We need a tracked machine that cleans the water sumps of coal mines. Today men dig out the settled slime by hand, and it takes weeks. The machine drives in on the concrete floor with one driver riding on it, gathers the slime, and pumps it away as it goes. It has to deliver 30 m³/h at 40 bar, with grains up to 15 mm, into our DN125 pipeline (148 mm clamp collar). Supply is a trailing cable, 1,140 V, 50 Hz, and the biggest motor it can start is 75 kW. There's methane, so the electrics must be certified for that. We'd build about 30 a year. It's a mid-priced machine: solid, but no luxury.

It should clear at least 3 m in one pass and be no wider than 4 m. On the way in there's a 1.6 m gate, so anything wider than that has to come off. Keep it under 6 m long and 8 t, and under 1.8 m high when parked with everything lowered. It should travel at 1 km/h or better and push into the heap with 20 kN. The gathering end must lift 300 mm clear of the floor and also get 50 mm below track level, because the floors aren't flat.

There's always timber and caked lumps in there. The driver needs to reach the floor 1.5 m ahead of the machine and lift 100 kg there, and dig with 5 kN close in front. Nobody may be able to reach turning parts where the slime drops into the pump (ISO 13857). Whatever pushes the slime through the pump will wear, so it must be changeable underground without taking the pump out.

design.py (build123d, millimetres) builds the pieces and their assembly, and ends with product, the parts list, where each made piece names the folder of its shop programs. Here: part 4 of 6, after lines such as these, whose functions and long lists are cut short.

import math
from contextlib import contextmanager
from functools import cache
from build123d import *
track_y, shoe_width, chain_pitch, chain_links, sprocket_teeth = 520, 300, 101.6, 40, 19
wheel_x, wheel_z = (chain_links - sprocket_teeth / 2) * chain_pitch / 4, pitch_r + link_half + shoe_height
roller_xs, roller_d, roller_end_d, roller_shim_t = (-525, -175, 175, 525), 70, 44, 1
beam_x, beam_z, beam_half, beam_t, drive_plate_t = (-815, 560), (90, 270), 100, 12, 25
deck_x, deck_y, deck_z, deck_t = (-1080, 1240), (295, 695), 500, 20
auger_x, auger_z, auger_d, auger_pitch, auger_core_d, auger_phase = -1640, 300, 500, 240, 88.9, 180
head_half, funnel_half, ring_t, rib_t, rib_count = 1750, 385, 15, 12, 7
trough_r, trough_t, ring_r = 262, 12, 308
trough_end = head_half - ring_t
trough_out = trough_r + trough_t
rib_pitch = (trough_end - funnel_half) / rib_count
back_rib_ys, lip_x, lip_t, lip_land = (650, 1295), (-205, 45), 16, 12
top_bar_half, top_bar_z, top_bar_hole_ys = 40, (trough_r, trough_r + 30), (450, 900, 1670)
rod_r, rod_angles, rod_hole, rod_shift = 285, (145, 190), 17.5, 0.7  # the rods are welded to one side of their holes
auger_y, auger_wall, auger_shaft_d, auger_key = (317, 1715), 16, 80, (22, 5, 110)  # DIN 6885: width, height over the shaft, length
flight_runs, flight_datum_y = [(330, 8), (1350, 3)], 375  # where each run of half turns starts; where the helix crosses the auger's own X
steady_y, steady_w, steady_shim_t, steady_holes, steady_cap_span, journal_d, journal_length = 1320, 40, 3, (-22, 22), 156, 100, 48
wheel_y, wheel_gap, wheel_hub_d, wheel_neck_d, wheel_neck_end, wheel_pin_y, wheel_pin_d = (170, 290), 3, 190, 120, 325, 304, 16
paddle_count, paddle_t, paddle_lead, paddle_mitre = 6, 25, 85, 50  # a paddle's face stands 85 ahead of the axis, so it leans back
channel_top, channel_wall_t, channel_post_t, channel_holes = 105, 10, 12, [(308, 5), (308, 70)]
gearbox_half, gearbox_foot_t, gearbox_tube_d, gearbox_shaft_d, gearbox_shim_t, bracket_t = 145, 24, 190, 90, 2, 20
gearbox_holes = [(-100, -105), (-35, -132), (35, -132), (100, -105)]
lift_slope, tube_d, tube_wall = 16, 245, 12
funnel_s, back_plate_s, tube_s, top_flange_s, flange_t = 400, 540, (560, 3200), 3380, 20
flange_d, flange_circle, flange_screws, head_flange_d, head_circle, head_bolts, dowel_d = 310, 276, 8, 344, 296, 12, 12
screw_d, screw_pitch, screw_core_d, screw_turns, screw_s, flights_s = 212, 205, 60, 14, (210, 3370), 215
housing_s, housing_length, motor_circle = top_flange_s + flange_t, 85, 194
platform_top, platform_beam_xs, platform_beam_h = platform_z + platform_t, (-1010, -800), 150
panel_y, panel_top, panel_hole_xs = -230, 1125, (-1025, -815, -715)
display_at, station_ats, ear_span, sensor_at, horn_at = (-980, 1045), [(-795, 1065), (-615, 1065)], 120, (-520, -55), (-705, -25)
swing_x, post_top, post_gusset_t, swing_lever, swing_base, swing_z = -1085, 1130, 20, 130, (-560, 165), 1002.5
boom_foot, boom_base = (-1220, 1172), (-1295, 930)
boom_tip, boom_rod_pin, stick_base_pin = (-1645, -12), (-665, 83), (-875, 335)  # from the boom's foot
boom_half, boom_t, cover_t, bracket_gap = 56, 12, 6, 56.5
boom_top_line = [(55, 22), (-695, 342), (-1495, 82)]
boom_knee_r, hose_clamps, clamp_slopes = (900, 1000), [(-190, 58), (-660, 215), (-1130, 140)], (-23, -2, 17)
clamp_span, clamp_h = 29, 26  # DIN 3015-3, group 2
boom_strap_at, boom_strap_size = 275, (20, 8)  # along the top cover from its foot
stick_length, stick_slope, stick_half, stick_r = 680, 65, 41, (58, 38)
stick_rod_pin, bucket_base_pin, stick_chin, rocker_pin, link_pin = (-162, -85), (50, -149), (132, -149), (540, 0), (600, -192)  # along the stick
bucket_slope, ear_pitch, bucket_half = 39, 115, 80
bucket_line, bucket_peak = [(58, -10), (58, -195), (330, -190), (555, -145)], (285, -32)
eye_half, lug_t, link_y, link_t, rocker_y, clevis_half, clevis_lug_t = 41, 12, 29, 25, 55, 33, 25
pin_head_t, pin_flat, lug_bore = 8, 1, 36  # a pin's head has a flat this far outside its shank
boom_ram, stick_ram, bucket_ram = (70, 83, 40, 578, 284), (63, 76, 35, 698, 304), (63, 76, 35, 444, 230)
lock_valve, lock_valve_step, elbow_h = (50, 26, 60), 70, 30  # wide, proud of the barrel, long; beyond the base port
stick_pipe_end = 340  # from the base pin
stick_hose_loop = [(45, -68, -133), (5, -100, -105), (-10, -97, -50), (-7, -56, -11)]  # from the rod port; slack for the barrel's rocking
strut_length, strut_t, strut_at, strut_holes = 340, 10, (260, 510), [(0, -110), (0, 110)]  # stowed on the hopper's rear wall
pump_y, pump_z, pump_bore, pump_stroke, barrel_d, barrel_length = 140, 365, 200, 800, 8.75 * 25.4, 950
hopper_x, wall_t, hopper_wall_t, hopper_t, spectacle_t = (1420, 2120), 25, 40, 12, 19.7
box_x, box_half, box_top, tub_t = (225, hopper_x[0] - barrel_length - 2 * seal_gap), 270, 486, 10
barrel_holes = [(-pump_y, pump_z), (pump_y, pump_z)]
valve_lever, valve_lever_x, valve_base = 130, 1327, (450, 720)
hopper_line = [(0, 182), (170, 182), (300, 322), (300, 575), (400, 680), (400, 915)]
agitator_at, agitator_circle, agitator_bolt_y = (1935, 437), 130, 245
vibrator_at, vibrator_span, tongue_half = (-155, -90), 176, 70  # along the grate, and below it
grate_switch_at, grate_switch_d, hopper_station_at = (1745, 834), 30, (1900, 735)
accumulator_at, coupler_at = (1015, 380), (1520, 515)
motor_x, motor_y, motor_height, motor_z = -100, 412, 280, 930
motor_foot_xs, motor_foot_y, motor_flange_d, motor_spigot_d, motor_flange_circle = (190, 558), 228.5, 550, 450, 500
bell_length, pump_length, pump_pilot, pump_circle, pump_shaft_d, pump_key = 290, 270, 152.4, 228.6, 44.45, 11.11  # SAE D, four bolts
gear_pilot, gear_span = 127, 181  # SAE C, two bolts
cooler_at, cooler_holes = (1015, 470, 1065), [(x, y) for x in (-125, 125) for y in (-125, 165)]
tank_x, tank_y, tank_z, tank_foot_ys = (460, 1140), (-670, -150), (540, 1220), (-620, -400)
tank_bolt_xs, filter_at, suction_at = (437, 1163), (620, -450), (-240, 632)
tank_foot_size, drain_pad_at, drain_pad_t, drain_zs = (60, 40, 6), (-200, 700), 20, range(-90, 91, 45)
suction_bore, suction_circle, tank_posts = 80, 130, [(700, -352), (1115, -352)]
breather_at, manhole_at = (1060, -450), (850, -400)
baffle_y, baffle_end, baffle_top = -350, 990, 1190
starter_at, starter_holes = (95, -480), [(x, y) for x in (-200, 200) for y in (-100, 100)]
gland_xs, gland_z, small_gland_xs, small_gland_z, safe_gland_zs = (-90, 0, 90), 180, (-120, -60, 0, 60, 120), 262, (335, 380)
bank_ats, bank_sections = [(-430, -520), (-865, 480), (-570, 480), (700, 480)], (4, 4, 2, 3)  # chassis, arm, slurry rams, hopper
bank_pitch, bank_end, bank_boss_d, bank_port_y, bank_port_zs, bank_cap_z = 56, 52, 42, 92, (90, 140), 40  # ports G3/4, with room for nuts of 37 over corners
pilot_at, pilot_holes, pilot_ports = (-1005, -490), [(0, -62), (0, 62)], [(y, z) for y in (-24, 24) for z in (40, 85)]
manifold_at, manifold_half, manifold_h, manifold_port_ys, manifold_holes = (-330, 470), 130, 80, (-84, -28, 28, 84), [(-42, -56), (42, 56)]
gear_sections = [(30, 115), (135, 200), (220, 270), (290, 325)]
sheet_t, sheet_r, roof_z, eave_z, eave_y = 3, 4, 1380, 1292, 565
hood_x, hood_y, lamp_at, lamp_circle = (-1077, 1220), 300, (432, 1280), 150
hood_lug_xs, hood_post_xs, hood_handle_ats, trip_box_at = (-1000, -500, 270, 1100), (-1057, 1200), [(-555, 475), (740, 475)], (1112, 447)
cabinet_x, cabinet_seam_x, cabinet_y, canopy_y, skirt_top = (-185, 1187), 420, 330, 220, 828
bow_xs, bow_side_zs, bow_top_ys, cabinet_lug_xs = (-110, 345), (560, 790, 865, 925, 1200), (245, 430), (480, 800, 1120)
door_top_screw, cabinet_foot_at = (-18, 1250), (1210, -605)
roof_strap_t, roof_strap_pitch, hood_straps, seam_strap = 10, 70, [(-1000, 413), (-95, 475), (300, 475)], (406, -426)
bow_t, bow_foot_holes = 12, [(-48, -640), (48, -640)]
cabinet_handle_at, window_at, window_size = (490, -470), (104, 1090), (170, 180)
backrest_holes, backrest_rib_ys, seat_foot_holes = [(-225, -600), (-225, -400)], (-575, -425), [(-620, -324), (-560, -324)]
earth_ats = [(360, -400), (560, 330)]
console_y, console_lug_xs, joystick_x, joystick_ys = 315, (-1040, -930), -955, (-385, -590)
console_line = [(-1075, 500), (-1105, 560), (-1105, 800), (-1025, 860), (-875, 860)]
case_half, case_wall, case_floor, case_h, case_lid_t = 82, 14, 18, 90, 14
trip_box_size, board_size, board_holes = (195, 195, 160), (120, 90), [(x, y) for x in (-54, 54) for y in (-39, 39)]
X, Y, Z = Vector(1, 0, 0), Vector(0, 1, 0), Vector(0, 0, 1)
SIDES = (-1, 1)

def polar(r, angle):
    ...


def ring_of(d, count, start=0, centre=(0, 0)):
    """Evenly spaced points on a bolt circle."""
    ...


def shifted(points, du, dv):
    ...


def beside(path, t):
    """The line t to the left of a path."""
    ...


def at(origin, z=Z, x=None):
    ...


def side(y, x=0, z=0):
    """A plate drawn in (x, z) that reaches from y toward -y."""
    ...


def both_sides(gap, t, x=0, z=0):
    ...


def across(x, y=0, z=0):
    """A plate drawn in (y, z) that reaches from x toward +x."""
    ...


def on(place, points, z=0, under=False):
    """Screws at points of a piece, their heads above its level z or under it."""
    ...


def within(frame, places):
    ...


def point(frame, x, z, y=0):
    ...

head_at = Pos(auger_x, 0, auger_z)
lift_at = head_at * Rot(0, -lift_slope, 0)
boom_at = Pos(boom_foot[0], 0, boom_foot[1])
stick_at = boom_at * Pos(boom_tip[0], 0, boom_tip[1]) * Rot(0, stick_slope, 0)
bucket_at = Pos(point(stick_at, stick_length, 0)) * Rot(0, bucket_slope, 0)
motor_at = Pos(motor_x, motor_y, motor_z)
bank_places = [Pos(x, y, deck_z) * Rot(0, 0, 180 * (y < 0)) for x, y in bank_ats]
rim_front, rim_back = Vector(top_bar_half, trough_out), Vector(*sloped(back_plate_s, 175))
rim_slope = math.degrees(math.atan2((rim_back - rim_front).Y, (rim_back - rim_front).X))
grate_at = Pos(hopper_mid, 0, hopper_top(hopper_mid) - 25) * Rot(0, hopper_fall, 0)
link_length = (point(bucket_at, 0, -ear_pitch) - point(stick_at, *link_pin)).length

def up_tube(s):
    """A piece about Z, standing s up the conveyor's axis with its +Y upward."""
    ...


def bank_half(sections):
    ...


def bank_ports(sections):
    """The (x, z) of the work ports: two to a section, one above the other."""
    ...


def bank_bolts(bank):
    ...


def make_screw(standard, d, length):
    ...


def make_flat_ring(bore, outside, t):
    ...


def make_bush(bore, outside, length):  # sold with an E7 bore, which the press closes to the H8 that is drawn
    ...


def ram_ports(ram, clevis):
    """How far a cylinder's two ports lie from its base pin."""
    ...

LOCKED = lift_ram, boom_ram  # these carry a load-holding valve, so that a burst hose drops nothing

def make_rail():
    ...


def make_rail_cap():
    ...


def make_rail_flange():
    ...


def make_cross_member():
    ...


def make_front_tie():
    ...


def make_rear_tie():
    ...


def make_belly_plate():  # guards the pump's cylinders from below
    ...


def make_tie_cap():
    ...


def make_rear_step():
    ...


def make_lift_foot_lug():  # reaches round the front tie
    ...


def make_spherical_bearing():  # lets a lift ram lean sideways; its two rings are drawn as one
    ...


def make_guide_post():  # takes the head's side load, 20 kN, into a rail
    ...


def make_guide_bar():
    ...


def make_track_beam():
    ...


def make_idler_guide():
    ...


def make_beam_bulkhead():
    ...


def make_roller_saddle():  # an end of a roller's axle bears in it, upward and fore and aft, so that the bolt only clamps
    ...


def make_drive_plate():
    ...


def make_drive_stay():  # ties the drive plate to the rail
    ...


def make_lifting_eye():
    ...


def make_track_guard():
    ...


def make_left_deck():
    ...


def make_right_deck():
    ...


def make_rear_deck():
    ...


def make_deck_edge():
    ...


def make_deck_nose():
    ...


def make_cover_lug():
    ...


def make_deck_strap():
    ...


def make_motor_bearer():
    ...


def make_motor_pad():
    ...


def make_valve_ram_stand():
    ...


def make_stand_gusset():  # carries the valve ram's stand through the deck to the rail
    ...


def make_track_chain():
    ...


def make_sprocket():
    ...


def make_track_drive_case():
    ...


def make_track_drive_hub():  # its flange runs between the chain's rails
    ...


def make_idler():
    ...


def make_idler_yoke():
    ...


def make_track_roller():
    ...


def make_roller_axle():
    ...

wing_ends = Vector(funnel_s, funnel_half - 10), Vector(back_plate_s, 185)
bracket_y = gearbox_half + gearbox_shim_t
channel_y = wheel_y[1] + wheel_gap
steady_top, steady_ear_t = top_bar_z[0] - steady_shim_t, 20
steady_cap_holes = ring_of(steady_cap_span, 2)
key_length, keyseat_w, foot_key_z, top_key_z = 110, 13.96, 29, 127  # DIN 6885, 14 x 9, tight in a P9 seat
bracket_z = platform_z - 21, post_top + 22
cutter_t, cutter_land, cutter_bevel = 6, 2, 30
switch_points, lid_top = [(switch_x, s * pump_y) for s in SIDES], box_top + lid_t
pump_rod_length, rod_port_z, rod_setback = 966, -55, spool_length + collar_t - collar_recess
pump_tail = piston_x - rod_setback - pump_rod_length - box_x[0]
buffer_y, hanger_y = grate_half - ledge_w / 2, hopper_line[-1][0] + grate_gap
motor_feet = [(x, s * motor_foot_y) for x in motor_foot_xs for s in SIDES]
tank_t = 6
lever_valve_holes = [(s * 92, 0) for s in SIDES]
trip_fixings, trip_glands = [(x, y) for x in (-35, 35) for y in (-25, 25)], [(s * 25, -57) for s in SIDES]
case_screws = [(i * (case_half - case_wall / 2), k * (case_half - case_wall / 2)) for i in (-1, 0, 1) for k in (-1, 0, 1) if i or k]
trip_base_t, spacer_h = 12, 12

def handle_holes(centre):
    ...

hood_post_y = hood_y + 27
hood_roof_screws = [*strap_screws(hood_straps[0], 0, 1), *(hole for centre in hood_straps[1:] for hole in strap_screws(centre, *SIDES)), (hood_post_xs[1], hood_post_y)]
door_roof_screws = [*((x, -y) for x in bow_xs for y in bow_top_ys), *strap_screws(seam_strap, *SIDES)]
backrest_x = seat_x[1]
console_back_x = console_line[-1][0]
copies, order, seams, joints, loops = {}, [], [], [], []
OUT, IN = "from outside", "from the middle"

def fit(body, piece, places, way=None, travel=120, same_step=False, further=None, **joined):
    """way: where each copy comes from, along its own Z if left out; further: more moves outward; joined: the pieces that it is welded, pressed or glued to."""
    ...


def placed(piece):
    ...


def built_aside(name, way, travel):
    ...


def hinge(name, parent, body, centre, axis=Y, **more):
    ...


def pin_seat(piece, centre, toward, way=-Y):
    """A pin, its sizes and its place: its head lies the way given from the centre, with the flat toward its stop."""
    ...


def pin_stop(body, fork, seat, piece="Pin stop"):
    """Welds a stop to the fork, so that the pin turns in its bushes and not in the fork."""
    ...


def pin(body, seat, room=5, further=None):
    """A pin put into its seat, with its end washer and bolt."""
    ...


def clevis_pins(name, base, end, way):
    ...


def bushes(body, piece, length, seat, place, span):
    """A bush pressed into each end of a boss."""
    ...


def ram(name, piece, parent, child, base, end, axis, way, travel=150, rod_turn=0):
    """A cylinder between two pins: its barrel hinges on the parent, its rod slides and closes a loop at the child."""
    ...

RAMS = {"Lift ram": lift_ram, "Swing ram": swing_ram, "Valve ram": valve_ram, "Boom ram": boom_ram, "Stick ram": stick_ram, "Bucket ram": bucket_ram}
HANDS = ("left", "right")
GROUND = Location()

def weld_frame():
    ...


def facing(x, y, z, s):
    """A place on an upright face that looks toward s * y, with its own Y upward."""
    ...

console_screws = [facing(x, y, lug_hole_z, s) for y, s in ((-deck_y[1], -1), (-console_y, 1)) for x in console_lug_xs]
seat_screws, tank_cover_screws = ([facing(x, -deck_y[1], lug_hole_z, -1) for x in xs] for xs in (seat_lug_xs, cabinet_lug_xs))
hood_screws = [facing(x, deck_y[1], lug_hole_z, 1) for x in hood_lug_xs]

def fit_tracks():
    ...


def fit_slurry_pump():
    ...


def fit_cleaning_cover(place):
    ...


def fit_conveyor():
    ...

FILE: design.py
def build_screw(uphill):
    foot, journal, housing = lift_at * at((screw_s[0], 0, 0), -X), up_tube(screw_s[1]), up_tube(housing_s)
    fit("screw", "Screw core", up_tube(screw_s[0]))
    fit("screw", "Screw flight", [up_tube(flights_s + screw_pitch * (k + 0.5)) for k in range(screw_turns)], travel=screw_s[1], weld="Screw core")
    fit("screw", "Screw foot", foot, weld="Screw core")
    fit("screw", "Screw journal", journal, weld="Screw core")
    with built_aside("thrust housing", uphill, 280):
        fit("conveyor", "Thrust housing", housing)
        fit("conveyor", "Shaft seal", housing * Pos(0, 0, 12), press="Thrust housing")
    fit("conveyor", "Thrust bearing cup", housing * Pos(0, 0, 30), travel=200)  # the motor's spigot holds it on its shoulder
    fit("screw", "Thrust bearing cone", housing * Pos(0, 0, 30), same_step=True, press="Screw journal")
    fit("screw", "Support washer", journal * Pos(0, 0, 110), travel=140)
    fit("screw", "Circlip", journal * Pos(0, 0, 113.1), travel=140, snap="Screw journal")
    fit("screw", "Key", foot * Pos(17, 0, foot_key_z), Y, 15, press="Screw foot")
    fit("screw", "Key", journal * Pos(19.5, 0, top_key_z), Y, 15, press="Screw journal")


def fit_head():
    uphill, upward = lift_at.x_axis.direction, lift_at.z_axis.direction
    mirror_pair = lambda gap, t: within(head_at, both_sides(gap, t))
    with built_aside("head", -uphill, 500):
        fit("conveyor", "Lip", head_at * Pos(0, 0, -trough_out - lip_t))
        fit("conveyor", "Trough", mirror_pair(funnel_half, trough_end - funnel_half), Z, weld="Lip")
        fit("conveyor", "Feed apron", head_at * side(0), Z, weld="Lip, Trough")
        fit("conveyor", "Funnel side", mirror_pair(funnel_half - 10, 10), Vector(0.9, 0, 0.44), 350, weld="Feed apron, Trough")
        fit("conveyor", "Funnel floor", lift_at * at((0, 0, -tube_d / 2 - trough_t), Z, -Y), uphill, weld="Feed apron, Funnel side")
        fit("conveyor", "Feed trough", up_tube(back_plate_s), travel=330, weld="Funnel floor")
        fit("conveyor", "Funnel back", up_tube(back_plate_s), weld="Funnel floor, Feed trough")
        for s in SIDES:
            start, end = (Vector(p.X, s * p.Y) for p in wing_ends)
            outward = Z.cross(end - start).normalized() * s
            fit("conveyor", "Funnel wing", lift_at * at(start + outward * (10 * (s > 0)), outward * -s, end - start), upward, weld="Funnel floor, Funnel side, Funnel back")
        fit("conveyor", "Top bar", [head_at * at((0, s * trough_end, sum(top_bar_z) / 2), Y * -s) for s in SIDES], -X, weld="Trough, Funnel side")
        fit("conveyor", "Funnel rim", head_at * Pos(rim_front.X, 0, rim_front.Y) * Rot(0, -rim_slope, 0) * Rot(0, 0, -90), Z, weld="Funnel side, Funnel back")
        fit("conveyor", "Guard rib", [rib for k in range(rib_count) for rib in mirror_pair(funnel_half - rib_t + k * rib_pitch, rib_t)], -X, weld="Top bar, Lip")
        fit("conveyor", "Back rib", [rib for y in back_rib_ys for rib in mirror_pair(y, rib_t)], X, weld="Trough")
        fit("conveyor", "End ring", mirror_pair(trough_end, ring_t), OUT, weld="Trough, Top bar, Lip")
        fit("conveyor", "Guard rod", [head_at * at((x, s * (funnel_half - rib_t), z), Y * s) for s in SIDES for x, z in (polar(rod_r, angle) for angle in rod_angles)], travel=1400, weld="End ring, Guard rib")
        fit("conveyor", "Gearbox bracket", mirror_pair(bracket_y, bracket_t), Vector(-0.6, 0, 0.8), 400, weld="Lip, Feed apron")
        fit("conveyor", "Inlet wall", up_tube(0), upward, 300, weld="Gearbox bracket, Feed apron")
        fit("conveyor", "Channel post", mirror_pair(channel_y + channel_wall_t, channel_post_t), IN, 60, weld="Funnel floor, Funnel wing")
    for k, bolt in enumerate(on(up_tube(tube_s[0]), ring_of(head_circle, head_bolts, 15), flange_t)):
        fit("conveyor", "Head bolt", bolt, travel=40, further=[Z * 180, X * -500] if k in (0, head_bolts // 2 - 1) else None)
    fit("conveyor", "Auger gearbox", lift_at, -uphill, 350)
    fit("screw", "Gearbox input", up_tube(0), same_step=True)
    along = lambda s, y: lift_at * Rot(0, -auger_phase, 0) * at((0, s * y, 0), Y * s)
    fit("augers", "Gearbox output", along(1, 0), same_step=True)
    fit("conveyor", "Gearbox shim", within(lift_at, both_sides(gearbox_half, gearbox_shim_t)), -uphill, 300)
    for s in SIDES:
        for u, n in gearbox_holes[::-1]:
            fit("conveyor", "Gearbox bolt", lift_at * at((u, s * (gearbox_half - gearbox_foot_t), n), Y * -s), travel=46, further=[upward * (-145 - n), uphill * (-330 - u)])
    hinge("augers", "conveyor", "augers", head_at.position, -Y)
    for s, hand in zip(SIDES, HANDS):
        flights = [[along(s, y) * Rot(0, 0, s * 360 * (flight_datum_y - y) / auger_pitch) for y in (start + auger_pitch * (k + 0.5) / 2 for k in range(count))] for start, count in flight_runs]
        steady, wheel = head_at * Pos(0, s * steady_y, 0), head_at * side(s * sum(wheel_y) / 2)
        with built_aside(hand + " auger", Y * s, 1700):
            fit("augers", "Auger core", along(s, auger_y[0]))
            fit("augers", hand.title() + " auger flight", flights[0], travel=1500, weld="Auger core")
            fit("augers", "Auger journal", along(s, steady_y - journal_length / 2), travel=450, weld="Auger core")
            fit("augers", hand.title() + " auger flight", flights[1], travel=450, weld="Auger core")
            fit("augers", "Auger plug", along(s, auger_y[1]), weld="Auger core")
            fit("augers", "Auger hub", along(s, wheel_y[0]), Y * -s, weld="Auger core")
            fit("augers", "Auger paddle", [wheel * Rot(0, 0, 360 * k / paddle_count) * across(0, paddle_lead - paddle_t / 2) for k in range(paddle_count)], weld="Auger hub")
            fit("conveyor", "Hanger bearing", steady, travel=300)
            fit("conveyor", "Hanger cap", steady, -Z, 300)
            fit("conveyor", "Cap screw", on(steady, steady_cap_holes, -steady_ear_t, True), travel=45)
        fit("augers", "Spring pin", along(s, wheel_pin_y) * side(0), upward, 130, press="Auger hub, Gearbox output")
        fit("conveyor", "Hanger shim", steady * Pos(0, 0, steady_top), IN, 60, further=[X * -150])
        fit("conveyor", "Hanger bolt", on(steady, [(x, 0) for x in steady_holes], top_bar_z[1]), travel=65)
        fit("conveyor", "Channel wall", mirror_pair(channel_y, channel_wall_t)[s > 0], Z, 600)
        fit("conveyor", "Channel bolt", [head_at * at((x, s * channel_y, z), Y * -s) for x, z in channel_holes], travel=25)

def fit_arm():
    across_arm = lambda frame, half, x=0, z=0: frame * side(half, x, z)
    pair = lambda frame, gap, t, x=0, z=0: within(frame, both_sides(gap, t, x, z))
    root, knee, ear = point(stick_at, *rocker_pin), point(stick_at, *link_pin), point(bucket_at, 0, -ear_pitch)
    boom_ends, stick_ends = (point(GROUND, *boom_base), point(boom_at, *boom_rod_pin)), (point(boom_at, *stick_base_pin), point(stick_at, *stick_rod_pin))
    bucket_base, bucket_out = point(stick_at, *bucket_base_pin), bucket_at.x_axis.direction
    king_pin, boom_pin, stick_pin = pin_seat("King pin", Vector(swing_x, 0, sum(bracket_z) / 2), -X, Z), pin_seat("Boom pin", boom_at.position, -Z), pin_seat("Boom pin", stick_at.position + Y * (bracket_gap - boom_half), X)
    boom_ram_pins = pin_seat("Boom ram pin", boom_ends[0], X + Z), pin_seat("Ram pin", boom_ends[1], Z)
    stick_ram_pins = pin_seat("Ram pin", stick_ends[0], -Z), pin_seat("Ram pin", stick_ends[1], -Z)
    bucket_pins = [pin_seat("Link pin", centre, bucket_out) for centre in (bucket_at.position, ear)]
    bucket_ram_pin, rocker_pins = pin_seat("Ram pin", bucket_base, stick_at.position - bucket_base), [pin_seat("Link pin", a, b - a) for a, b in ((root, knee), (knee, root))]
    fit("conveyor", "Thrust washer", Pos(swing_x, 0, post_top))
    with built_aside("swing bracket", -X, 200):
        fit("swing", "Bracket back", across(swing_x - 75), Z)
        fit("swing", "Bracket lug", [Pos(swing_x, 0, z) for z in (bracket_z[0], bracket_z[1] - 20)], X, weld="Bracket back")
        fit("swing", "Bracket cheek", both_sides(bracket_gap, 15), OUT, weld="Bracket back, Bracket lug")
        fit("swing", "Ram spacer", both_sides(eye_half, bracket_gap - eye_half, *boom_base), -Z, weld="Bracket cheek")
        fit("swing", "Swing lever", Pos(swing_x, 0, swing_z - clevis_lug_t / 2), Y, weld="Bracket cheek")
        for fork, seat in (("Bracket lug", king_pin), ("Bracket cheek", boom_pin), ("Bracket cheek", boom_ram_pins[0])):
            pin_stop("swing", fork, seat)
        fit("swing", "Lug bush", placed("Swing lever")[0] * Pos(0, swing_lever), travel=30, press="Swing lever")
    pin("swing", king_pin)
    hinge("swing", "conveyor", "swing", (swing_x, 0, post_top), Z, range=[-35, 35])
    base, end = Vector(*swing_base, swing_z), Vector(swing_x, swing_lever, swing_z)
    ram("swing ram", "Swing ram", "conveyor", "swing", base, end, Z, Y, 100)
    clevis_pins("swing ram", base, end, Z)

    boss_half = boom_half - 0.5
    with built_aside("boom", -X, 200):
        fit("boom", "Boom belly", across_arm(boom_at, 0), -Z)
        fit("boom", "Boom side", pair(boom_at, boom_half - boom_t, boom_t), Z, weld="Boom belly")
        fit("boom", "Boom top", across_arm(boom_at, 0), Z, weld="Boom side")
        foot, knee_top = (point(boom_at, *corner) for corner in beside(boom_top_line, -cover_t)[:2])
        up_boom = (knee_top - foot).normalized()
        fit("boom", "Boom strap", at(foot + up_boom * boom_strap_at, Y.cross(up_boom), up_boom), weld="Boom top")
        fit("boom", "Boom nose", boom_at * across(boom_top_line[2][0]), -X, weld="Boom side")
        fit("boom", "Arm boss", across_arm(boom_at, boss_half), weld="Boom side")
        fit("boom", "Boom fork", pair(boom_at, boom_half, 15, *boom_tip), OUT, weld="Boom side")
        fit("boom", "Boom ram lug", pair(boom_at, eye_half, lug_t), -Z, weld="Boom belly")
        fit("boom", "Stick ram lug", pair(boom_at, eye_half, lug_t), Z, weld="Boom top")
        for fork, seat in (("Boom fork", stick_pin), ("Boom ram lug", boom_ram_pins[1]), ("Stick ram lug", stick_ram_pins[0])):
            pin_stop("boom", fork, seat)
        clamps = [boom_at * Pos(x, 0, z) * Rot(0, -slope, 0) * facing(0, s * boom_half, 0, s) for (x, z), slope in zip(hose_clamps, clamp_slopes) for s in SIDES]
        fit("boom", "Hose clamp", clamps, travel=30)
        fit("boom", "Clamp bolt", [clamp * Pos(0, 0, clamp_h + 3) for clamp in clamps], travel=45)
        bushes("boom", "Arm bush", 40, "Arm boss", across_arm(boom_at, boss_half), 2 * boss_half)
    pin("swing", boom_pin)
    hinge("boom", "swing", "boom", boom_at.position, range=[-20, 50])
    ram("boom ram", "Boom ram", "swing", "boom", *boom_ends, Y, Vector(-0.5, 0, -0.87))
    pin("swing", boom_ram_pins[0])
    pin("boom", boom_ram_pins[1])

    taper, tip_half = math.degrees(math.asin((stick_r[0] - stick_r[1]) / stick_length)), rocker_y - 0.5
    stick_bosses = [across_arm(stick_at, tip_half, x) for x in (rocker_pin[0], stick_length)]
    with built_aside("stick", -X, 200):
        fit("stick", "Stick cover", stick_at * Rot(0, taper, 0) * Pos(0, 0, stick_r[0]))
        fit("stick", "Stick side", pair(stick_at, stick_half - 6, 6), OUT, weld="Stick cover")
        fit("stick", "Stick cover", stick_at * Rot(180, 0, 0) * Rot(0, taper, 0) * Pos(0, 0, stick_r[0]), weld="Stick side")
        fit("stick", "Stick head", pair(stick_at, stick_half, lug_t), OUT, weld="Stick side")
        fit("stick", "Arm boss", across_arm(stick_at, boss_half), weld="Stick head")
        fit("stick", "Stick boss", stick_bosses, weld="Stick side")
        for seat in (stick_ram_pins[1], bucket_ram_pin):
            pin_stop("stick", "Stick head", seat)
        bushes("stick", "Arm bush", 40, "Arm boss", across_arm(stick_at, boss_half), 2 * boss_half)
        for place in stick_bosses:
            bushes("stick", "Link bush", 30, "Stick boss", place, 2 * tip_half)
    pin("boom", stick_pin)
    hinge("stick", "boom", "stick", stick_at.position, range=[-25, 85])
    ram("stick ram", "Stick ram", "boom", "stick", *stick_ends, -Y, Z)
    pin("boom", stick_ram_pins[0])
    pin("stick", stick_ram_pins[1])

    lip_slope = math.degrees(math.atan2(bucket_line[3][1] - bucket_line[2][1], bucket_line[3][0] - bucket_line[2][0]))
    with built_aside("bucket", bucket_out, 150):
        fit("bucket", "Bucket shell", across_arm(bucket_at, 0), Z)
        fit("bucket", "Bucket side", pair(bucket_at, bucket_half - 8, 8), OUT, weld="Bucket shell")
        fit("bucket", "Bucket ear", pair(bucket_at, rocker_y, lug_t), -bucket_out, weld="Bucket shell")
        lip = bucket_at * Pos(bucket_line[3][0], 0, bucket_line[3][1]) * Rot(0, -lip_slope, 0) * Pos(-70, 0, 0)
        fit("bucket", "Bucket edge", lip * Pos(0, 0, -12), -lip.z_axis.direction, weld="Bucket shell, Bucket side")
        fit("bucket", "Tooth", lip * Pos(0, 0, 8), weld="Bucket shell, Bucket edge")
        fit("bucket", "Side cutter", pair(bucket_at, bucket_half, cutter_t), OUT, weld="Bucket side")
        for seat in bucket_pins:
            pin_stop("bucket", "Bucket ear", seat)
    pin("bucket", bucket_pins[0])
    hinge("bucket", "stick", "bucket", bucket_at.position, range=[-90, 60])
    rocker, link = (at(a, (b - a).cross(Y), b - a) for a, b in ((root, knee), (knee, ear)))
    left_rocker, right_rocker = pair(rocker, rocker_y, lug_t)
    with built_aside("left rocker", -Y, 30):
        fit("rocker", "Rocker", left_rocker)
        for seat in rocker_pins:
            pin_stop("rocker", "Rocker", seat)
    fit("rocker", "Rocker", right_rocker, Y, 30)
    pin("rocker", rocker_pins[0])
    with built_aside("link", Vector(-0.6, 0, -0.8), 120):
        fit("link", "Link web", link * across(link_length / 2 - lug_t / 2), Z)
        fit("link", "Link plate", pair(link, link_y, link_t), OUT, weld="Link web")
        fit("link", "Lug bush", [plate * Pos(x, 0) for plate in placed("Link plate") for x in (0, link_length)], travel=30, press="Link plate")
    pin("bucket", bucket_pins[1])
    hinge("rocker", "stick", "rocker", root, range=[-100, 100])  # rocker and link only follow the bucket, and swing less than this
    hinge("link", "rocker", "link", knee, range=[-100, 100])
    loops.append({"between": ["link", "bucket"], "at": tuple(ear), "axis": tuple(Y)})
    ram("bucket ram", "Bucket ram", "stick", "rocker", bucket_base, knee, Y, -stick_at.z_axis.direction)
    pin("stick", bucket_ram_pin)
    pin("rocker", rocker_pins[1])


def fit_power_unit():
    forward = lambda distance: motor_at * at((-distance, 0, 0), -X, -Y)
    fit("frame", "Starter", Pos(*starter_at, deck_z), Z, 900)
    fit("frame", "Deck bolt", on(Pos(*starter_at, deck_z), starter_holes, 12), travel=25)
    for bank, piece in enumerate(("Valve bank", "Valve bank", "Pump valve", "Shift valve")):
        fit("frame", piece, bank_places[bank])
        fit("frame", "Deck bolt", on(GROUND, bank_bolts(bank), deck_z + 14), travel=25)
    fit("frame", "Return manifold", side(manifold_at[1], manifold_at[0], deck_z + manifold_h / 2), Z)
    fit("frame", "Manifold bolt", on(Pos(*manifold_at, deck_z), manifold_holes, manifold_h), travel=105)
    fit("frame", "Pilot unit", Pos(*pilot_at, deck_z))
    fit("frame", "Deck bolt", on(Pos(*pilot_at, deck_z), pilot_holes, 14), travel=25)
    accumulator, coupler = Pos(*accumulator_at, deck_z) * Rot(0, 0, 90), Pos(*coupler_at, deck_z)
    fit("frame", "Accumulator", accumulator)
    fit("frame", "Cable coupler", coupler, X)
    fit("frame", "Supply grommet", at((valve_lever_x + clevis_lug_t, coupler_at[1], deck_z + 75), -X), travel=35, press="Valve ram stand")
    fit("frame", "Earth lug", on(GROUND, earth_ats, deck_z), travel=10)  # on bare spots of the deck
    fit("frame", "Earth bolt", on(GROUND, earth_ats, deck_z + 2), travel=25)
    fit("frame", "Foot bolt", [bolt for place in (accumulator, coupler) for bolt in on(place, ring_of(140, 2, 90), 12)], travel=32)
    with built_aside("motor and pumps", Z, 600):
        fit("frame", "Main motor", motor_at)
        fit("motor rotor", "Main motor rotor", motor_at, same_step=True)
        fit("motor rotor", "Coupling", forward(0), travel=160, press="Main motor rotor")
        fit("frame", "Bell housing", forward(0), travel=300)
        fit("frame", "Bell bolt", on(forward(0), ring_of(motor_flange_circle, 8, 22.5), 20), travel=75)
        fit("frame", "Lock nut", on(forward(0), ring_of(motor_flange_circle, 8, 22.5), -24, True), travel=28)
        fit("frame", "Main pump", forward(bell_length), travel=130)
        fit("motor rotor", "Main pump shaft", forward(bell_length), same_step=True)
        fit("frame", "Pump bolt", on(forward(bell_length), ring_of(pump_circle, 4, 45), 22), travel=55)
        fit("frame", "Gear pumps", forward(bell_length + pump_length))
        fit("motor rotor", "Gear pump shaft", forward(bell_length + pump_length), same_step=True)
        fit("frame", "Gear pump bolt", on(forward(bell_length + pump_length), ring_of(gear_span, 2), 18), travel=50)
    fit("frame", "Motor bolt", on(motor_at, motor_feet, 30 - motor_height), travel=300)
    hinge("main motor", "frame", "motor rotor", motor_at.position, X)
    fit("frame", "Oil cooler", Pos(*cooler_at), Z, 800)
    fit("frame", "Fan motor", at(cooler_at, -Y), same_step=True)
    fit("fan", "Cooler fan", at(cooler_at, -Y), same_step=True)
    fit("frame", "Deck bolt", on(Pos(*cooler_at[:2], deck_z), cooler_holes, 10), travel=25)
    hinge("fan", "frame", "fan", cooler_at)
    lid = tank_z[1] + 10
    with built_aside("tank", Z, 900):
        fit("frame", "Tank shell", GROUND, Z)
        fit("frame", "Tank side", side(tank_y[1]), Y, weld="Tank shell")
        fit("frame", "Tank baffle", side(baffle_y), Z, 750, weld="Tank shell")
        fit("frame", "Tank side", side(tank_y[0] + tank_t), -Y, weld="Tank shell")
        fit("frame", "Tank top", Pos(0, 0, tank_z[1]), weld="Tank shell, Tank side")
        fit("frame", "Tank foot", [across(0, y - tank_foot_size[0] / 2, deck_z) for y in tank_foot_ys], -Z, weld="Tank shell")
        fit("frame", "Tank post", on(GROUND, tank_posts, lid), weld="Tank top")
        pad = at((tank_x[0], *suction_at), -X, -Y)
        fit("frame", "Suction pad", pad, weld="Tank shell")
        fit("frame", "Drain pad", at((tank_x[1] + drain_pad_t / 2, *drain_pad_at), Z, -Y), X, weld="Tank shell")
        fit("frame", "Suction valve", pad * Pos(0, 0, 15))
        fit("frame", "Suction bolt", on(pad, ring_of(suction_circle, 4, 45), 27), travel=30)
        fit_cleaning_cover(Pos(*manhole_at, lid))
        for piece, centre, circle, count, t in (("Return filter", filter_at, 170, 4, 12), ("Breather", breather_at, 74, 2, 6)):
            fit("frame", piece, Pos(*centre, lid), travel=350)
            fit("frame", "Lid bolt", on(Pos(*centre, lid), ring_of(circle, count), t), travel=25)
    fit("frame", "Deck bolt", on(GROUND, [(x, y) for x in tank_bolt_xs for y in tank_foot_ys], deck_z + tank_foot_size[2]), travel=25)


def fit_handle(centre):
    fit("frame", "Handle", Pos(*centre, roof_z))
    fit("frame", "Cover screw", on(GROUND, handle_holes(centre), roof_z - sheet_t, True), travel=15)


def fit_covers():
    with built_aside("seat", Z, 900):
        fit("frame", "Backrest", GROUND, Z)
        fit("frame", "Backrest rib", [side(y + 3, backrest_x, deck_z) for y in backrest_rib_ys], X, weld="Backrest")
        fit("frame", "Seat", GROUND, -X, weld="Backrest")
    fit("frame", "Cover screw", on(GROUND, backrest_holes, deck_z + 4), travel=15)
    fit("frame", "Cover screw", seat_screws, travel=15)
    fit("frame", "Cover screw", on(GROUND, seat_foot_holes, deck_z + sheet_t), travel=15)
    with built_aside("console", Z, 100):
        fit("frame", "Console shell", GROUND, Z)
        fit("frame", "Console side", side(-console_y), Y, weld="Console shell")
        fit("frame", "Console side", side(sheet_t - deck_y[1]), -Y, weld="Console shell")
        back = across(console_back_x - 8, -(deck_y[1] + console_y) / 2, 790)
        fit("frame", "Console back", back, weld="Console shell, Console side")
        fit("frame", "Name plate", [side(-deck_y[1], -1012, z) for z in (640, 730)], glue="Console side")
        sticks = [Pos(joystick_x, y, console_line[-1][1]) for y in joystick_ys]
        fit("frame", "Joystick", sticks)
        fit("frame", "Box screw", [screw for stick in sticks for screw in on(stick, ring_of(104, 4, 45), -sheet_t, True)], travel=15)
        fit("frame", "Lever valve", back * Pos(0, 0, 8))
        fit("frame", "Lid bolt", on(back, lever_valve_holes, 18), travel=25)
    fit("frame", "Cover screw", console_screws, travel=15)
    for k, x in enumerate(bow_xs, 1):
        with built_aside(f"bow {k}", -Y, 450):
            fit("frame", "Bow foot", Pos(x, 0, deck_z))
            fit("frame", "Cabinet bow", Pos(x, 0, 0), weld="Bow foot")
        fit("frame", "Bow bolt", on(Pos(x, 0, deck_z), bow_foot_holes, bow_t), travel=35)
    cabinet_foot = Pos(*cabinet_foot_at, deck_z) * Rot(0, 0, 180)
    with built_aside("tank cover", Z, 900):
        fit("frame", "Tank cover", GROUND, Z)
        fit("frame", "Cabinet rear", across(cabinet_x[1]), weld="Tank cover")
        fit("frame", "Post plate", cabinet_foot, X, weld="Cabinet rear")
        fit("frame", "Roof strap", Pos(*seam_strap, roof_z - sheet_t), -Z, weld="Tank cover")
        fit_handle(cabinet_handle_at)
    fit("frame", "Cover screw", [*tank_cover_screws, *on(GROUND, tank_posts, roof_z)], travel=15)
    fit("frame", "Lid bolt", cabinet_foot * Pos(0, 70, 6), travel=25)
    fit("frame", "Cabinet skirt", side(sheet_t - deck_y[1]))
    fit("frame", "Cabinet door", GROUND, Z, 600)
    side_screws = [*((x, z) for x in bow_xs for z in bow_side_zs), *shifted([door_top_screw], bow_xs[1], 0)]
    fit("frame", "Cover screw", [*(facing(x, -deck_y[1], z, -1) for x, z in side_screws), *on(GROUND, door_roof_screws, roof_z)], travel=15)
    with built_aside("hood", Z, 900):
        fit("frame", "Hood", GROUND, Z)
        fit("frame", "Hood front", across(hood_x[0] - sheet_t), -X, weld="Hood")
        fit("frame", "Post plate", [Pos(x, hood_y, roof_z - sheet_t - 6) for x in hood_post_xs], -Z, weld="Hood")
        fit("frame", "Hood post", [Pos(x, hood_post_y, deck_z + 6) for x in hood_post_xs], -Z, weld="Post plate")
        fit("frame", "Post plate", [Pos(x, hood_y, deck_z) for x in hood_post_xs], -Z)
        fit("frame", "Roof strap", on(GROUND, hood_straps, roof_z - sheet_t), -Z)
        fit("frame", "Cover screw", on(GROUND, hood_roof_screws, roof_z), travel=15)
        lamp = across(hood_x[0], *lamp_at)
        fit("frame", "Lamp", lamp)
        fit("frame", "Box screw", on(lamp, ring_of(lamp_circle, 3, 90), -sheet_t, True), travel=15)
        for centre in hood_handle_ats:
            fit_handle(centre)
        box = Pos(*trip_box_at, roof_z)
        fit("frame", "Trip box base", box)
        case = box * Pos(0, 0, trip_base_t)
        fit("frame", "Relay case", case)
        fit("frame", "Case bolt", on(box, trip_fixings, -sheet_t, True), travel=30)
        fit("frame", "Board spacer", on(case, board_holes, case_floor), travel=10)
        fit("frame", "Relay board", case * Pos(0, 0, case_floor + spacer_h))
        fit("frame", "Board screw", on(case, board_holes, case_floor + spacer_h + 1.6), travel=10)
        fit("frame", "Relay case lid", case * Pos(0, 0, case_h))
        fit("frame", "Case screw", on(case, case_screws, case_h + case_lid_t), travel=30)
        with built_aside("trip box", Z, 160):
            fit("frame", "Trip box cover", box)
            for s, end in zip(SIDES, both_sides(trip_box_size[1] / 2 - sheet_t, sheet_t)):
                fit("frame", "Trip box end", box * end, Y * s, weld="Trip box cover")
        fit("frame", "Trip box screw", [box * at((s * trip_box_size[0] / 2, 0, trip_base_t / 2), X * s) for s in SIDES], travel=15)
    fit("frame", "Cover screw", hood_screws, travel=15)
    fit("frame", "Lid bolt", on(GROUND, [(x, hood_y + 70) for x in hood_post_xs], deck_z + 6), travel=25, further=[X * 30, Y * -105])
    struts = [across(hopper_x[1], s * strut_at[0], strut_at[1]) for s in SIDES]
    fit("frame", "Service strut", struts)
    fit("frame", "Strut bolt", [bolt for strut in struts for bolt in on(strut, strut_holes, strut_t)], travel=35)


# Their end fittings, and the ties that hold them every half metre, are not drawn

lines = []


def lay(d, *stops, finish="black rubber"):
    """A hose or cable through points; a name among them gives the body for the points after it."""
    body, through = "frame", []
    for stop in stops:
        if isinstance(stop, str):
            body = stop
        else:
            through.append((body, Vector(stop)))
    legs = [(b - a).normalized() for (_, a), (_, b) in zip(through, through[1:])]
    ways = [(a + b).normalized() for a, b in zip(legs[:1] + legs, legs + legs[-1:])]
    lines.append({"d": d, "finish": finish, "through": [[body, tuple(spot), tuple(way)] for (body, spot), way in zip(through, ways)]})


def from_bank(bank, n, out=90):
    """The start of a hose at the nth work port of a valve bank, toward the machine's middle."""
    (x, y), (dx, z) = bank_ats[bank], bank_ports(bank_sections[bank])[n]
    return [(x + dx, y - math.copysign(bank_port_y + step, y), deck_z + z) for step in (0, out)]


def to_cap(bank, section):
    """The end of a pilot line or cable at the inner cap of a bank's section."""
    x, y, _ = from_bank(bank, 2 * section)[0]
    return [(x, y - math.copysign(step, y), deck_z + bank_cap_z) for step in (58, 23)]


def bank_top(bank, s):
    """A bank's pressure port (s = -1) or return port (s = 1), and a point above it."""
    return [point(bank_places[bank], s * (bank_half(bank_sections[bank]) - bank_end / 2), z) for z in (150, 185)]


def ram_port(piece, k, copy=0):
    """Where the hose meets a cylinder's base end (k = 0) or rod end (k = 1)."""
    ram, barrel = RAMS[piece], placed(piece + " barrel")[copy]
    r, z = ram[1] / 2, ram_ports(ram, piece in ("Lift ram", "Swing ram", "Valve ram"))[k]
    if ram == bucket_ram:
        return point(barrel, r + elbow_h - 10, z, 12)
    if ram in LOCKED and k == 0:
        return point(barrel, 0, z + lock_valve_step, r + lock_valve[1])
    return point(barrel, 0, stick_pipe_end if ram == stick_ram and k == 0 else z, r + 12)


def along_boom(s, k, clamps):
    """A hose's points through the first clamps on one side of the boom."""
    y, spots = s * (boom_half + clamp_h / 2), []
    for (x, z), slope in list(zip(hose_clamps, clamp_slopes))[:clamps]:
        spots += [point(boom_at * Pos(x, y, z) * Rot(0, -slope, 0), step, clamp_span * (0.5 - k)) for step in (60, 20, -20, -60)]
    return spots


def lay_arm_hoses():
    def to_platform(n):
        """From the nth port through a hanging loop, which pays out as the head lifts."""
        start, y, r = from_bank(1, n, 45), 262 - 17 * (n % 4), 48 + 17 * (n // 4)
        x, middle = start[0][0], -1032
        return *start, (min(x - 20, -945), 305, 585 + 17 * n), (middle + r - 5, y, 560), (middle + r, y, 470), (middle, y, 470 - r), "conveyor", (middle - r, y, 470), (middle - r - 8, y, 700), (middle - r - 8, y, 950)

    for k in (0, 1):
        up, swing, boom, stick, bucket = Z * (18 * k), *(ram_port(piece + " ram", k) for piece in ("Swing", "Boom", "Stick", "Bucket"))
        lay(15, *to_platform(k), up + (-1020, 255, 1060), "swing ram barrel", swing + (-70, 55, 85), swing + Z * 45, swing)
        lay(15, *to_platform(4 + k), up + (-1120, 260, 1070), "swing", up + (-1220, 200, 1060), up + (-1290, 125, 965), "boom ram barrel", boom + (60, 70, -10), boom + Y * 40, boom)
        lay(15, *to_platform(6 + k), up + (-1030, 215, 1110), up + (-1020, 160, 1190), "swing", up + (-1110, 115, 1205), up + (-1220, 105, 1180), "boom", *along_boom(1, 1 - k, 3),
            point(boom_at, -1300, 85 + 20 * k, 85), point(boom_at, -1480, 30 + 18 * k, 95), point(boom_at, -1630, -15 + 18 * k, 112), "stick", point(stick_at, 110, -30 - 18 * k, 112),
            "bucket ram barrel", bucket + (10, 70, 45), bucket + Y * 35, bucket)
        to_stick = [*along_boom(-1, k, 3)[:-1], "stick ram barrel", *(stick + step for step in stick_hose_loop)] if k else [*along_boom(-1, k, 2), "stick ram barrel", stick + (45, -42, -40)]
        lay(15, *to_platform(2 + k), up + (-990, 205, 1090), up + (-930, 110, 1160), up + (-930, -20, 1190), up + (-1010, -105, 1200), "swing", up + (-1110, -115, 1205), up + (-1220, -105, 1180), "boom", *to_stick, stick - Y * 25, stick)


def rearward(n, y):
    """A hose from the nth port of the hopper's valve to its lane over the slurry barrels."""
    start = from_bank(3, n, 70)
    return *start, (start[0][0] + 70, y + 110, 560), (start[0][0] + 210, y + 20, 505), (1080, y, 500)


def from_seat(n, y):
    """A hose from the nth port of the bank under the seat to its lane beside the water box's hatch."""
    start = from_bank(0, n, 110)
    return *start, (start[0][0] + 110, y + 35, 530), (0, y + 20, 470), (120, y + 10, 495), (215, y, 515), (340, y, 514), (470, y, 512)


def to_drain(n):
    """The end of a hose at the nth port of the tank's drain pad."""
    x, y, z = tank_x[1] + drain_pad_t, drain_pad_at[0], drain_pad_at[1] + drain_zs[n]
    return (x + 45, y + 95, z - 12), (x + 45, y + 25, z), (x, y, z)


def lay_chassis_hoses():
    for k in (0, 1):
        start, gap = from_bank(0, k, 85), 20 * k
        near, far = (ram_port("Lift ram", k, copy) for copy in (0, 1))
        round_post = (-600, -312, 590 + 50 * k)
        lay(15, *start, round_post, (-700, -290, 590 + 50 * k), "left lift ram barrel", *([(-820, -288, 650)] if k else [(-820, -275, 560), (-882, -274, 490)]), near + (10, -32, 20 - gap), near)
        lay(15, *start, round_post, (-670, -245, 540 + 2 * gap), (-760, -235 + gap, 400), (-770 - gap, -150, 280), (-770 - gap, 0, 262), (-770 - gap, 150, 280), (-820, 245, 360), "right lift ram barrel",
            *([(-830, 262, 560)] if k else [(-885, 285, 395)]), far + (10, 32, 20 - 2 * gap), far)
        for s, n in ((1, 2 + k), (-1, 4 + k)):
            y, x = -126 - 19 * n, wheel_x - 25 + 50 * k
            lay(18, *from_seat(n, y), (545, y + 55, 503), (x - 140, s * 12 - 12, 465), (x - 90, s * 12, 290), (x - 25, s * 90, 180), (x, s * 250, 170), (x, s * (track_y - beam_half - 55), 170))
        lay(24, *from_seat(6 + k, -243 - 25 * k), (600, -195 - 25 * k, 508), (760, -60 - 28 * k, 515), (930, 60 - 28 * k, 570), (1080 + 30 * k, 170, 700), (1130 + 30 * k, 205, 930), "conveyor",
            point(lift_at, 3120, -60 - 28 * k, 175), point(lift_at, 3440, -45 - 28 * k, 185), point(lift_at, 3560, -35 - 28 * k, 155), point(lift_at, 3628, -18 - 28 * k, 108), point(lift_at, 3637, -5 - 28 * k, 61 - 9 * k))
        tail = Vector(box_x[0] + pump_tail - 30, barrel_holes[1 - k][0], pump_z)
        lay(28, *from_bank(2, k, 45), (-660, 312, 585 + 45 * k), (-745 - 30 * k, 238, 520 + 20 * k), *([(-785, 170, 320), (-800, -20, 295)] if k else []), tail + (-85, 35, -25 if k else 30), tail - X * 40, tail)
        valve = ram_port("Valve ram", k)
        lay(18, *rearward(4 + k, 140 + gap), (1170, 200 - 60 * k, 570), "valve ram barrel", valve + (-62, -40, -30), valve - X * 25, valve)
        y = -350 - 40 * k
        lay(18, *rearward(k, 60 + gap), (1200 + gap, -60, 500), (1280 + gap, -380, 520), (1450, -470 - gap, 512), (1660, -450 - gap, 510), (1760, y, 455), (agitator_at[0] - 92, y, agitator_at[1]))
        port = point(grate_at, vibrator_at[0] - 15 + 30 * k, vibrator_at[1] - 73, -hanger_y - 57)
        lay(13, *rearward(2 + k, 100 + 14 * k), (1240 + gap, -40, 500), (1320 + gap, -390, 545), (port.X - 100, -480, 555), port + (-10, -5, -60), port)
    rod_side = [Vector(box_x[0] + rod_port_z, y, pump_z - 78) for y, _ in barrel_holes]
    tee = (box_x[0] + rod_port_z, 0, 180)
    lay(28, rod_side[0], rod_side[0] + (0, 15, -50), tee, rod_side[1] + (0, -15, -50), rod_side[1])
    lay(15, *from_bank(2, 3, 70), (-520, 268, 570), (-500, 258, 480), (-470, 240, 340), (-400, 150, 270), (-200, 30, 262), (30, 0, 215), tee)  # fills and bleeds the rod sides


def lay_drain_hoses():
    pump_x, (x, y) = motor_x - bell_length, accumulator_at
    lay(18, (pump_x - 60, motor_y + 104, motor_z + 30), (pump_x - 55, 590, 940), (-380, 665, 810), (-150, 675, 765), (300, 676, 760), (640, 672, 745), (770, 640, 710), (835, 550, 690), (845, 330, 660), (950, 100, 660), *to_drain(2))
    lay(22, (x + 35, y, 545), (x + 90, y - 15, 550), (1140, 280, 590), (1150, 60, 690), *to_drain(3))  # unloading, relief and dump valves
    lay(15, "conveyor", point(lift_at, 3640, -53, 32), point(lift_at, 3635, -70, 92), point(lift_at, 3560, -86, 152), point(lift_at, 3440, -100, 180), point(lift_at, 3120, -112, 180),
        "frame", (1195, 205, 930), (1185, 150, 780), *to_drain(4))
    for n, s in enumerate(SIDES):
        lay(15, (wheel_x, s * (track_y - beam_half - 55), 215), (wheel_x, s * 250, 208), (wheel_x + 40, s * 90, 205), (wheel_x + 110, s * 10, 290), (wheel_x + 170, s * 10, 450), (1090, s * 10 - 20, 560 + 40 * n), *to_drain(n))


def lay_supply_hoses():
    pump_x, (x, y) = motor_x - bell_length, manifold_at
    gear_xs = [pump_x - pump_length - (start + end) / 2 for start, end in gear_sections]
    inlets = [[(x, y + dy, deck_z + manifold_h + up) for up in (60, 0)] for dy in manifold_port_ys]
    branch = (-420, 355, 745)
    lay(90, (tank_x[0] - 100, *suction_at), (300, -232, 628), (180, -205, 595), (50, -140, 540), (-60, -30, 490), (-150, 110, 495), (-230, 240, 600), (-320, 325, 705), branch)
    lay(64, branch, (-500, 395, 765), (pump_x - 150, motor_y, motor_z - 104))
    for gear_x, d in zip(gear_xs, (48, 36, 28, 18)):
        lay(d, branch, (-600, 385, 745), (gear_x + 45, motor_y, 765), (gear_x, motor_y, motor_z - 92))
    lay(28, (pump_x - 100, motor_y + 118, motor_z), (pump_x - 110, 600, 915), (-590, 630, 830), (-650, 550, 750), *bank_top(2, -1)[::-1])
    lay(22, (gear_xs[1], motor_y + 74, motor_z), (gear_xs[1] - 10, 570, 915), (-930, 600, 830), (-1000, 530, 750), *bank_top(1, -1)[::-1])
    over_front = lambda dx: [(dx - 700, 330, 700), (dx - 700, 215, 620), (dx - 720, 228, 420), (dx - 738, 165, 275), (dx - 738, 0, 262), (dx - 738, -165, 275), (dx - 738, -240, 380), (dx - 738, -262, 540)]
    lay(22, (gear_xs[0], motor_y + 74, motor_z), (gear_xs[0], 570, 900), (-700, 580, 780), (-690, 480, 705), *over_front(0), (-720, -330, 670), (-640, -440, 700), (-600, -560, 715), (-380, -570, 720), (-300, -530, 705), bank_top(0, -1)[0])
    lay(15, (gear_xs[2], motor_y + 74, motor_z), (gear_xs[2] + 20, 610, 930), (-700, 665, 870), (-150, 672, 790), (300, 672, 785), (720, 660, 770), (930, 570, 580), (accumulator_at[0], 470, 545), (accumulator_at[0], accumulator_at[1] + 35, 540))
    lay(22, (accumulator_at[0] - 35, accumulator_at[1] + 10, 545), (945, 425, 540), (938, 535, 535), (870, 610, 560), (740, 600, 600), (625, 580, 655), (594, 515, 674), bank_top(3, -1)[0])
    lay(22, *bank_top(1, 1), (-715, 545, 705), (-640, 600, 700), (-450, 560, 720), *inlets[2])
    lay(28, *bank_top(2, 1), (-430, 455, 690), *inlets[1])
    lay(22, bank_top(0, 1)[0], (-555, -510, 705), (-400, -470, 710), (-300, -390, 690), (-300, -310, 640), (-280, -190, 490), (-280, -60, 450), (-280, 150, 455), (-310, 270, 550), (x, 340, 630), *inlets[0])
    lay(22, bank_top(3, 1)[0], (806, 505, 682), (760, 620, 660), (640, 668, 670), (500, 674, 690), (300, 678, 690), (0, 678, 690), (-150, 672, 660), (-260, 610, 690), *inlets[3])
    lay(48, (x, y + manifold_half, deck_z + manifold_h / 2), (x + 45, 650, 560), (-170, 650, 700), (0, 650, 730), (400, 650, 730), (680, 640, 735), (780, 590, 775), (790, 570, 850), (796, 562, 897), (cooler_at[0] - 190, 560, 905))
    spout = Vector(*filter_at, tank_z[1] + 55) + (*polar(105, 135), 0)
    lay(48, (cooler_at[0] - 190, 420, 890), (792, 400, 850), (795, 290, 710), (720, 90, 630), (590, -60, 650), (455, -105, 705), (395, -185, 810), (385, -215, 1130), spout + (*polar(130, 135), -5), spout)
    # Pilot oil: from the fourth gear section to the pilot unit and back to the pumps' inlet; from the unit to each hand valve and back
    inlet, outlet, spill, back = ([(pilot_at[0] + x, pilot_at[1] + y, deck_z + z) for x in (50, 80)] for y, z in pilot_ports)
    lay(13, (gear_xs[3], motor_y + 74, motor_z), (gear_xs[3], 560, 900), (-860, 570, 800), (-700, 450, 735), *over_front(19), (-735, -370, 580), (-850, -505, 560), *inlet[::-1])
    lay(13, *spill, (-840, -462, 515), (-725, -365, 560), *over_front(33)[::-1], (-580, 335, 715), branch)
    for x, y, z in (*((joystick_x + 22, y, 750) for y in joystick_ys), (-840, -510, 730)):
        for port, dy in ((outlet, -10), (back, 10)):
            lay(10, *port, (x + 5, y + dy, 680), (x, y + dy, z))
    # the hand valves' lines to the spools, bundled in sleeves
    for section, stick_y in zip((2, 3), joystick_ys):
        lay(22, (joystick_x, stick_y, 750), (joystick_x, stick_y, 670), (-880, -390, 550), (-790, -290, 530), (-785, -230, 420), (-765, -130, 300), (-765, 130, 300), (-785, 230, 420), (-800, 270, 520), *to_cap(1, section))
    lay(22, (-840, -450, 730), (-840, -450, 660), (-790, -420, 545), (-660, -385, 530), (-560, -368, 535), *to_cap(0, 0))

def lay_cables():
    starter = Pos(*starter_at, deck_z)
    power = [[point(starter, x, gland_z, y) for y in (185, 235)] for x in gland_xs]
    control = [[point(starter, x, small_gland_z, y) for y in (175, 215)] for x in small_gland_xs]
    safe = [[point(starter, x, z, y) for y in (190, 225)] for x in small_gland_xs for z in safe_gland_zs]  # one cable to a gland
    (x, y), z = coupler_at, deck_z + 75
    lay(32, (x - 85, y, z), (1370, y, z), (1340, y, z), (1315, y, z), (1285, y - 8, z), (1252, 440, z), (1240, 290, 560), (1150, 100, 545), (1000, -90, 570), (750, -120, 570), (480, -128, 570), (330, -150, 670), (235, -195, 690), *power[2][::-1])
    round_neck = [(motor_x + 58, motor_y + u, motor_z + v) for u, v in (polar(220, angle) for angle in (198, 180, 163, 146, 130, 113))]  # tied to the motor between its flange and its fins, which guard it
    lay(28, *power[1], (110, -165, 670), (130, -80, 600), (90, 40, 550), (0, 150, 595), (-40, 222, 690), (-42, 224, 785), *round_neck, (-42, motor_y - 48, 1160), (-40, motor_y - 30, 1192), (motor_x + 86, motor_y - 26, 1204))
    lay(14, *power[0], (60, -195, 720), (240, -172, 725), (380, -160, 620), (500, -130, 540), (800, -95, 540), (960, 120, 590), (cooler_at[0], 250, 720), (cooler_at[0], 260, cooler_at[2] - 64))
    forward = lambda gland, y: (*gland, (-100, y - 10, gland[0].Z - 25), (-190, y, 660), (-280, y, 605), "conveyor", (-360, y, 680), (-390, y, 880), (-420, y, platform_top + 18), (-480, y, platform_top + 16))
    for k, (end, hole_x) in enumerate(zip([(display_at[0], panel_y - 21, display_at[1] - 75), *((x, panel_y - 28, z - 72) for x, z in station_ats), None], (*panel_hole_xs, None))):
        trunk, y, z = forward(safe[k], -195 + 10 * k), -195 + 10 * k, platform_top + 26
        if end:
            lay(8, *trunk, (hole_x + 45, y, platform_top + 18), (hole_x, panel_y + 28, z), (hole_x, panel_y + 5, z), (hole_x, panel_y - 14, z), (end[0] - 18, end[1] - 8, end[2] - 32), end)
        else:
            lay(8, *trunk[:-1], (-440, -110, 940), (-462, sensor_at[1], 950), (-465, sensor_at[1], platform_top + 60))
    lay(8, *forward(control[0], -155), (-560, -150, 940), (-600, horn_at[1] - 20, 945), (horn_at[0] + 62, horn_at[1], platform_top + 25))
    into_case = lambda k: [Vector(*trip_box_at, roof_z + trip_base_t + z) + trip_glands[k] for z in (-55, -20, 0, case_floor + 5)] + [Vector(*trip_box_at, roof_z + trip_base_t + case_floor + 20) + (trip_glands[k][0], -44)]
    lay(11, *control[2], (140, -215, 770), (260, -175, 745), (400, -160, 650), (520, -115, 600), (900, -50, 540), (1130, 270, 530), (1165, 356, 560), (1212, 358, 680), (1212, 358, 1240), (1175, 380, 1305), *into_case(1))
    lay(8, *into_case(0)[::-1], (1050, 385, 1315), (900, 370, 1358), (700, 365, 1366), (-600, 365, 1366), (-800, 400, 1355), (-910, lamp_at[0], 1290), (hood_x[0] + 110, *lamp_at))
    left_switch, right_switch = ([(x - 8, y, 580), (x, y, 545), (x, y, lid_top + 18)] for x, y in switch_points)
    lay(6, *safe[5], (150, -200, 800), (270, -160, 670), *left_switch)
    lay(6, *safe[4], (120, -195, 740), (170, -90, 600), (190, 60, 590), (240, 135, 610), *right_switch)
    lay(8, *control[1], (35, -205, 680), (10, -110, 590), (-130, 30, 440), (-330, 220, 470), (-480, 290, 530), *to_cap(2, 1))
    rearward_left = lambda k: ((270, -185 + 8 * k, 770), (420, -150, 680 + 9 * k), (560, -100, 610 + 9 * k))
    lay(8, *control[3], *rearward_left(0), (620, 150, 550), *to_cap(3, 0))
    lay(8, *control[4], *rearward_left(1), (760, 60, 570), (870, 235, 575), *(Vector(*accumulator_at, deck_z + 48) + polar(r, 225) for r in (135, 95)))  # the dump valve
    lay(8, *safe[6], *rearward_left(2), (1130, -90, 530), (1310, -420, 560), (1560, -540, 560), (1720, -555, 740), (grate_switch_at[0], -535, grate_switch_at[1] - 10), (grate_switch_at[0], -495, grate_switch_at[1]))
    x, y, z = hopper_station_at[0], hopper_line[-1][0] + 28, hopper_station_at[1] - 72
    lay(8, *safe[8], *rearward_left(3), (1150, 150, 515), (1270, 400, 512), (1300, 622, 510), (1400, 622, 508), (1620, 610, 512), (1800, 480, 560), (x, y, z - 45), (x, y, z))
    left_lug, right_lug = (Vector(x, y + 40, deck_z + 4) for x, y in earth_ats)
    for lead in ((left_lug, left_lug + (0, 35, 15), (320, -330, 560), point(starter, 180, 70, 50)), (right_lug, right_lug + (-20, 25, 25), (525, 400, 620), point(motor_at, 598, 15 - motor_height, -150))):
        lay(7, *lead, finish="#7aa81e plastic")  # earth
    to_tank_top = (330, -220, 930), (420, -190, 1190), (480, -210, 1255)
    lay(8, *safe[7], *to_tank_top, (600, -320, 1270), (filter_at[0], filter_at[1] + 70, 1285))
    lay(8, *safe[9], *to_tank_top, (950, -240, 1240), (breather_at[0], -360, 1250), (breather_at[0], breather_at[1] + 22, 1250))


def tapped(shape, *sizes):
    """The threads of a piece: its holes of these diameters."""
    threads = []
    for face in shape.faces().filter_by(GeomType.CYLINDER):
        if face.radius and round(2 * face.radius, 2) in sizes:
            axis = face.axis_of_rotation
            reach = [(Vector(corner) - axis.position).dot(axis.direction) for corner in face.vertices()]
            ends = [tuple(axis.position + axis.direction * s) for s in (min(reach), max(reach))]
            d = round(2 * face.radius)
            threads.append({"male": False, "d": d, "pitch": {3: 0.5, 6: 1, 8: 1.25, 10: 1.5, 12: 1.75, 16: 2, 20: 2.5}[d], "from": ends[0], "to": ends[1]})
    return threads


def joins_of(assembly):
    """Each seam's copy with the copies of the other piece that it touches on its own body."""
    names = [(f"{piece}-{k + 1}", piece, body) for piece, fitted in copies.items() for k, (body, _) in enumerate(fitted)]
    shape = {name: child for (name, _, _), child in zip(names, assembly.children)}
    body_of, box = {name: body for name, _, body in names}, cache(lambda name: shape[name].bounding_box(optimal=False))
    near = lambda a, b: all(low <= high + 2 for low, high in [*zip(box(a).min, box(b).max), *zip(box(b).min, box(a).max)])
    return [[name, mate, kind] for name, other, kind in seams for mate, piece, body in names if piece == other and body == body_of[name] and near(name, mate)]


if __name__ == "__main__":
    for stage in (weld_frame, fit_tracks, fit_slurry_pump, fit_conveyor, fit_head, fit_arm, fit_power_unit, fit_covers, lay_arm_hoses, lay_chassis_hoses, lay_drain_hoses, lay_supply_hoses, lay_cables):
        stage()
    assembly = Compound(children=[
        *[place * make_cross_member() for place in placed("Cross member")],  # Cross member
        *[place * make_rail() for place in placed("Rail")],  # Rail
        *[place * make_rail_cap() for place in placed("Rail cap")],  # Rail cap
        *[place * make_rail_flange() for place in placed("Rail flange")],  # Rail flange
        *[place * make_front_tie() for place in placed("Front tie")],  # Front tie
        *[place * make_rear_tie() for place in placed("Rear tie")],  # Rear tie
        *[place * make_tie_cap() for place in placed("Tie cap")],  # Tie cap
        *[place * make_belly_plate() for place in placed("Belly plate")],  # Belly plate
        *[place * make_rear_step() for place in placed("Rear step")],  # Rear step
        *[place * make_lift_foot_lug() for place in placed("Lift foot lug")],  # Lift foot lug
        *[place * make_track_beam() for place in placed("Track beam")],  # Track beam
        *[place * make_beam_bulkhead() for place in placed("Beam bulkhead")],  # Beam bulkhead
        *[place * make_roller_saddle() for place in placed("Roller saddle")],  # Roller saddle
        *[place * make_idler_guide() for place in placed("Idler guide")],  # Idler guide
        *[place * make_drive_plate() for place in placed("Drive plate")],  # Drive plate
        *[place * make_lifting_eye() for place in placed("Lifting eye")],  # Lifting eye
        *[place * make_track_guard() for place in placed("Track guard")],  # Track guard
        *[place * make_drive_stay() for place in placed("Drive stay")],  # Drive stay
        *[place * make_left_deck() for place in placed("Left deck")],  # Left deck
        *[place * make_right_deck() for place in placed("Right deck")],  # Right deck
        *[place * make_rear_deck() for place in placed("Rear deck")],  # Rear deck
        *[place * make_deck_edge() for place in placed("Deck edge")],  # Deck edge
        *[place * make_deck_nose() for place in placed("Deck nose")],  # Deck nose
        *[place * make_cover_lug() for place in placed("Cover lug")],  # Cover lug
        *[place * make_motor_bearer() for place in placed("Motor bearer")],  # Motor bearer
        *[place * make_motor_pad() for place in placed("Motor pad")],  # Motor pad
        *[place * make_valve_ram_stand() for place in placed("Valve ram stand")],  # Valve ram stand
        *[place * make_stand_gusset() for place in placed("Stand gusset")],  # Stand gusset
        *[place * make_guide_post() for place in placed("Guide post")],  # Guide post
        *[place * make_guide_bar() for place in placed("Guide bar")],  # Guide bar
        *[place * make_bush(30, lug_bore, clevis_lug_t) for place in placed("Lug bush")],  # Lug bush
        *[place * make_spherical_bearing() for place in placed("Spherical bearing")],  # Spherical bearing
        *[place * make_idler_yoke() for place in placed("Idler yoke")],  # Idler yoke
        *[place * make_idler() for place in placed("Idler")],  # Idler
        *[place * make_screw("ISO4017", 12, 35) for place in placed("Tensioner bolt")],  # Tensioner bolt
        *[place * make_roller_axle() for place in placed("Roller axle")],  # Roller axle
        *[place * make_track_roller() for place in placed("Track roller")],  # Track roller
        *[place * make_flat_ring(13, 37, roller_shim_t) for place in placed("Roller shim")],  # Roller shim
        *[place * make_screw("ISO4017", 12, 30) for place in placed("Roller bolt")],  # Roller bolt
        *[place * make_track_drive_case() for place in placed("Track drive case")],  # Track drive case
        *[place * make_track_drive_hub() for place in placed("Track drive hub")],  # Track drive hub
        *[place * make_screw("ISO4762", 12, 45) for place in placed("Drive bolt")],  # Drive bolt
        *[place * make_sprocket() for place in placed("Sprocket")],  # Sprocket
        *[place * make_screw("ISO4017", 12, 35) for place in placed("Sprocket bolt")],  # Sprocket bolt
        *[place * make_track_chain() for place in placed("Track chain")],  # Track chain
        *[place * make_deck_strap() for place in placed("Deck strap")],  # Deck strap
        *[place * make_screw("ISO4017", 10, 20) for place in placed("Strap bolt")],  # Strap bolt
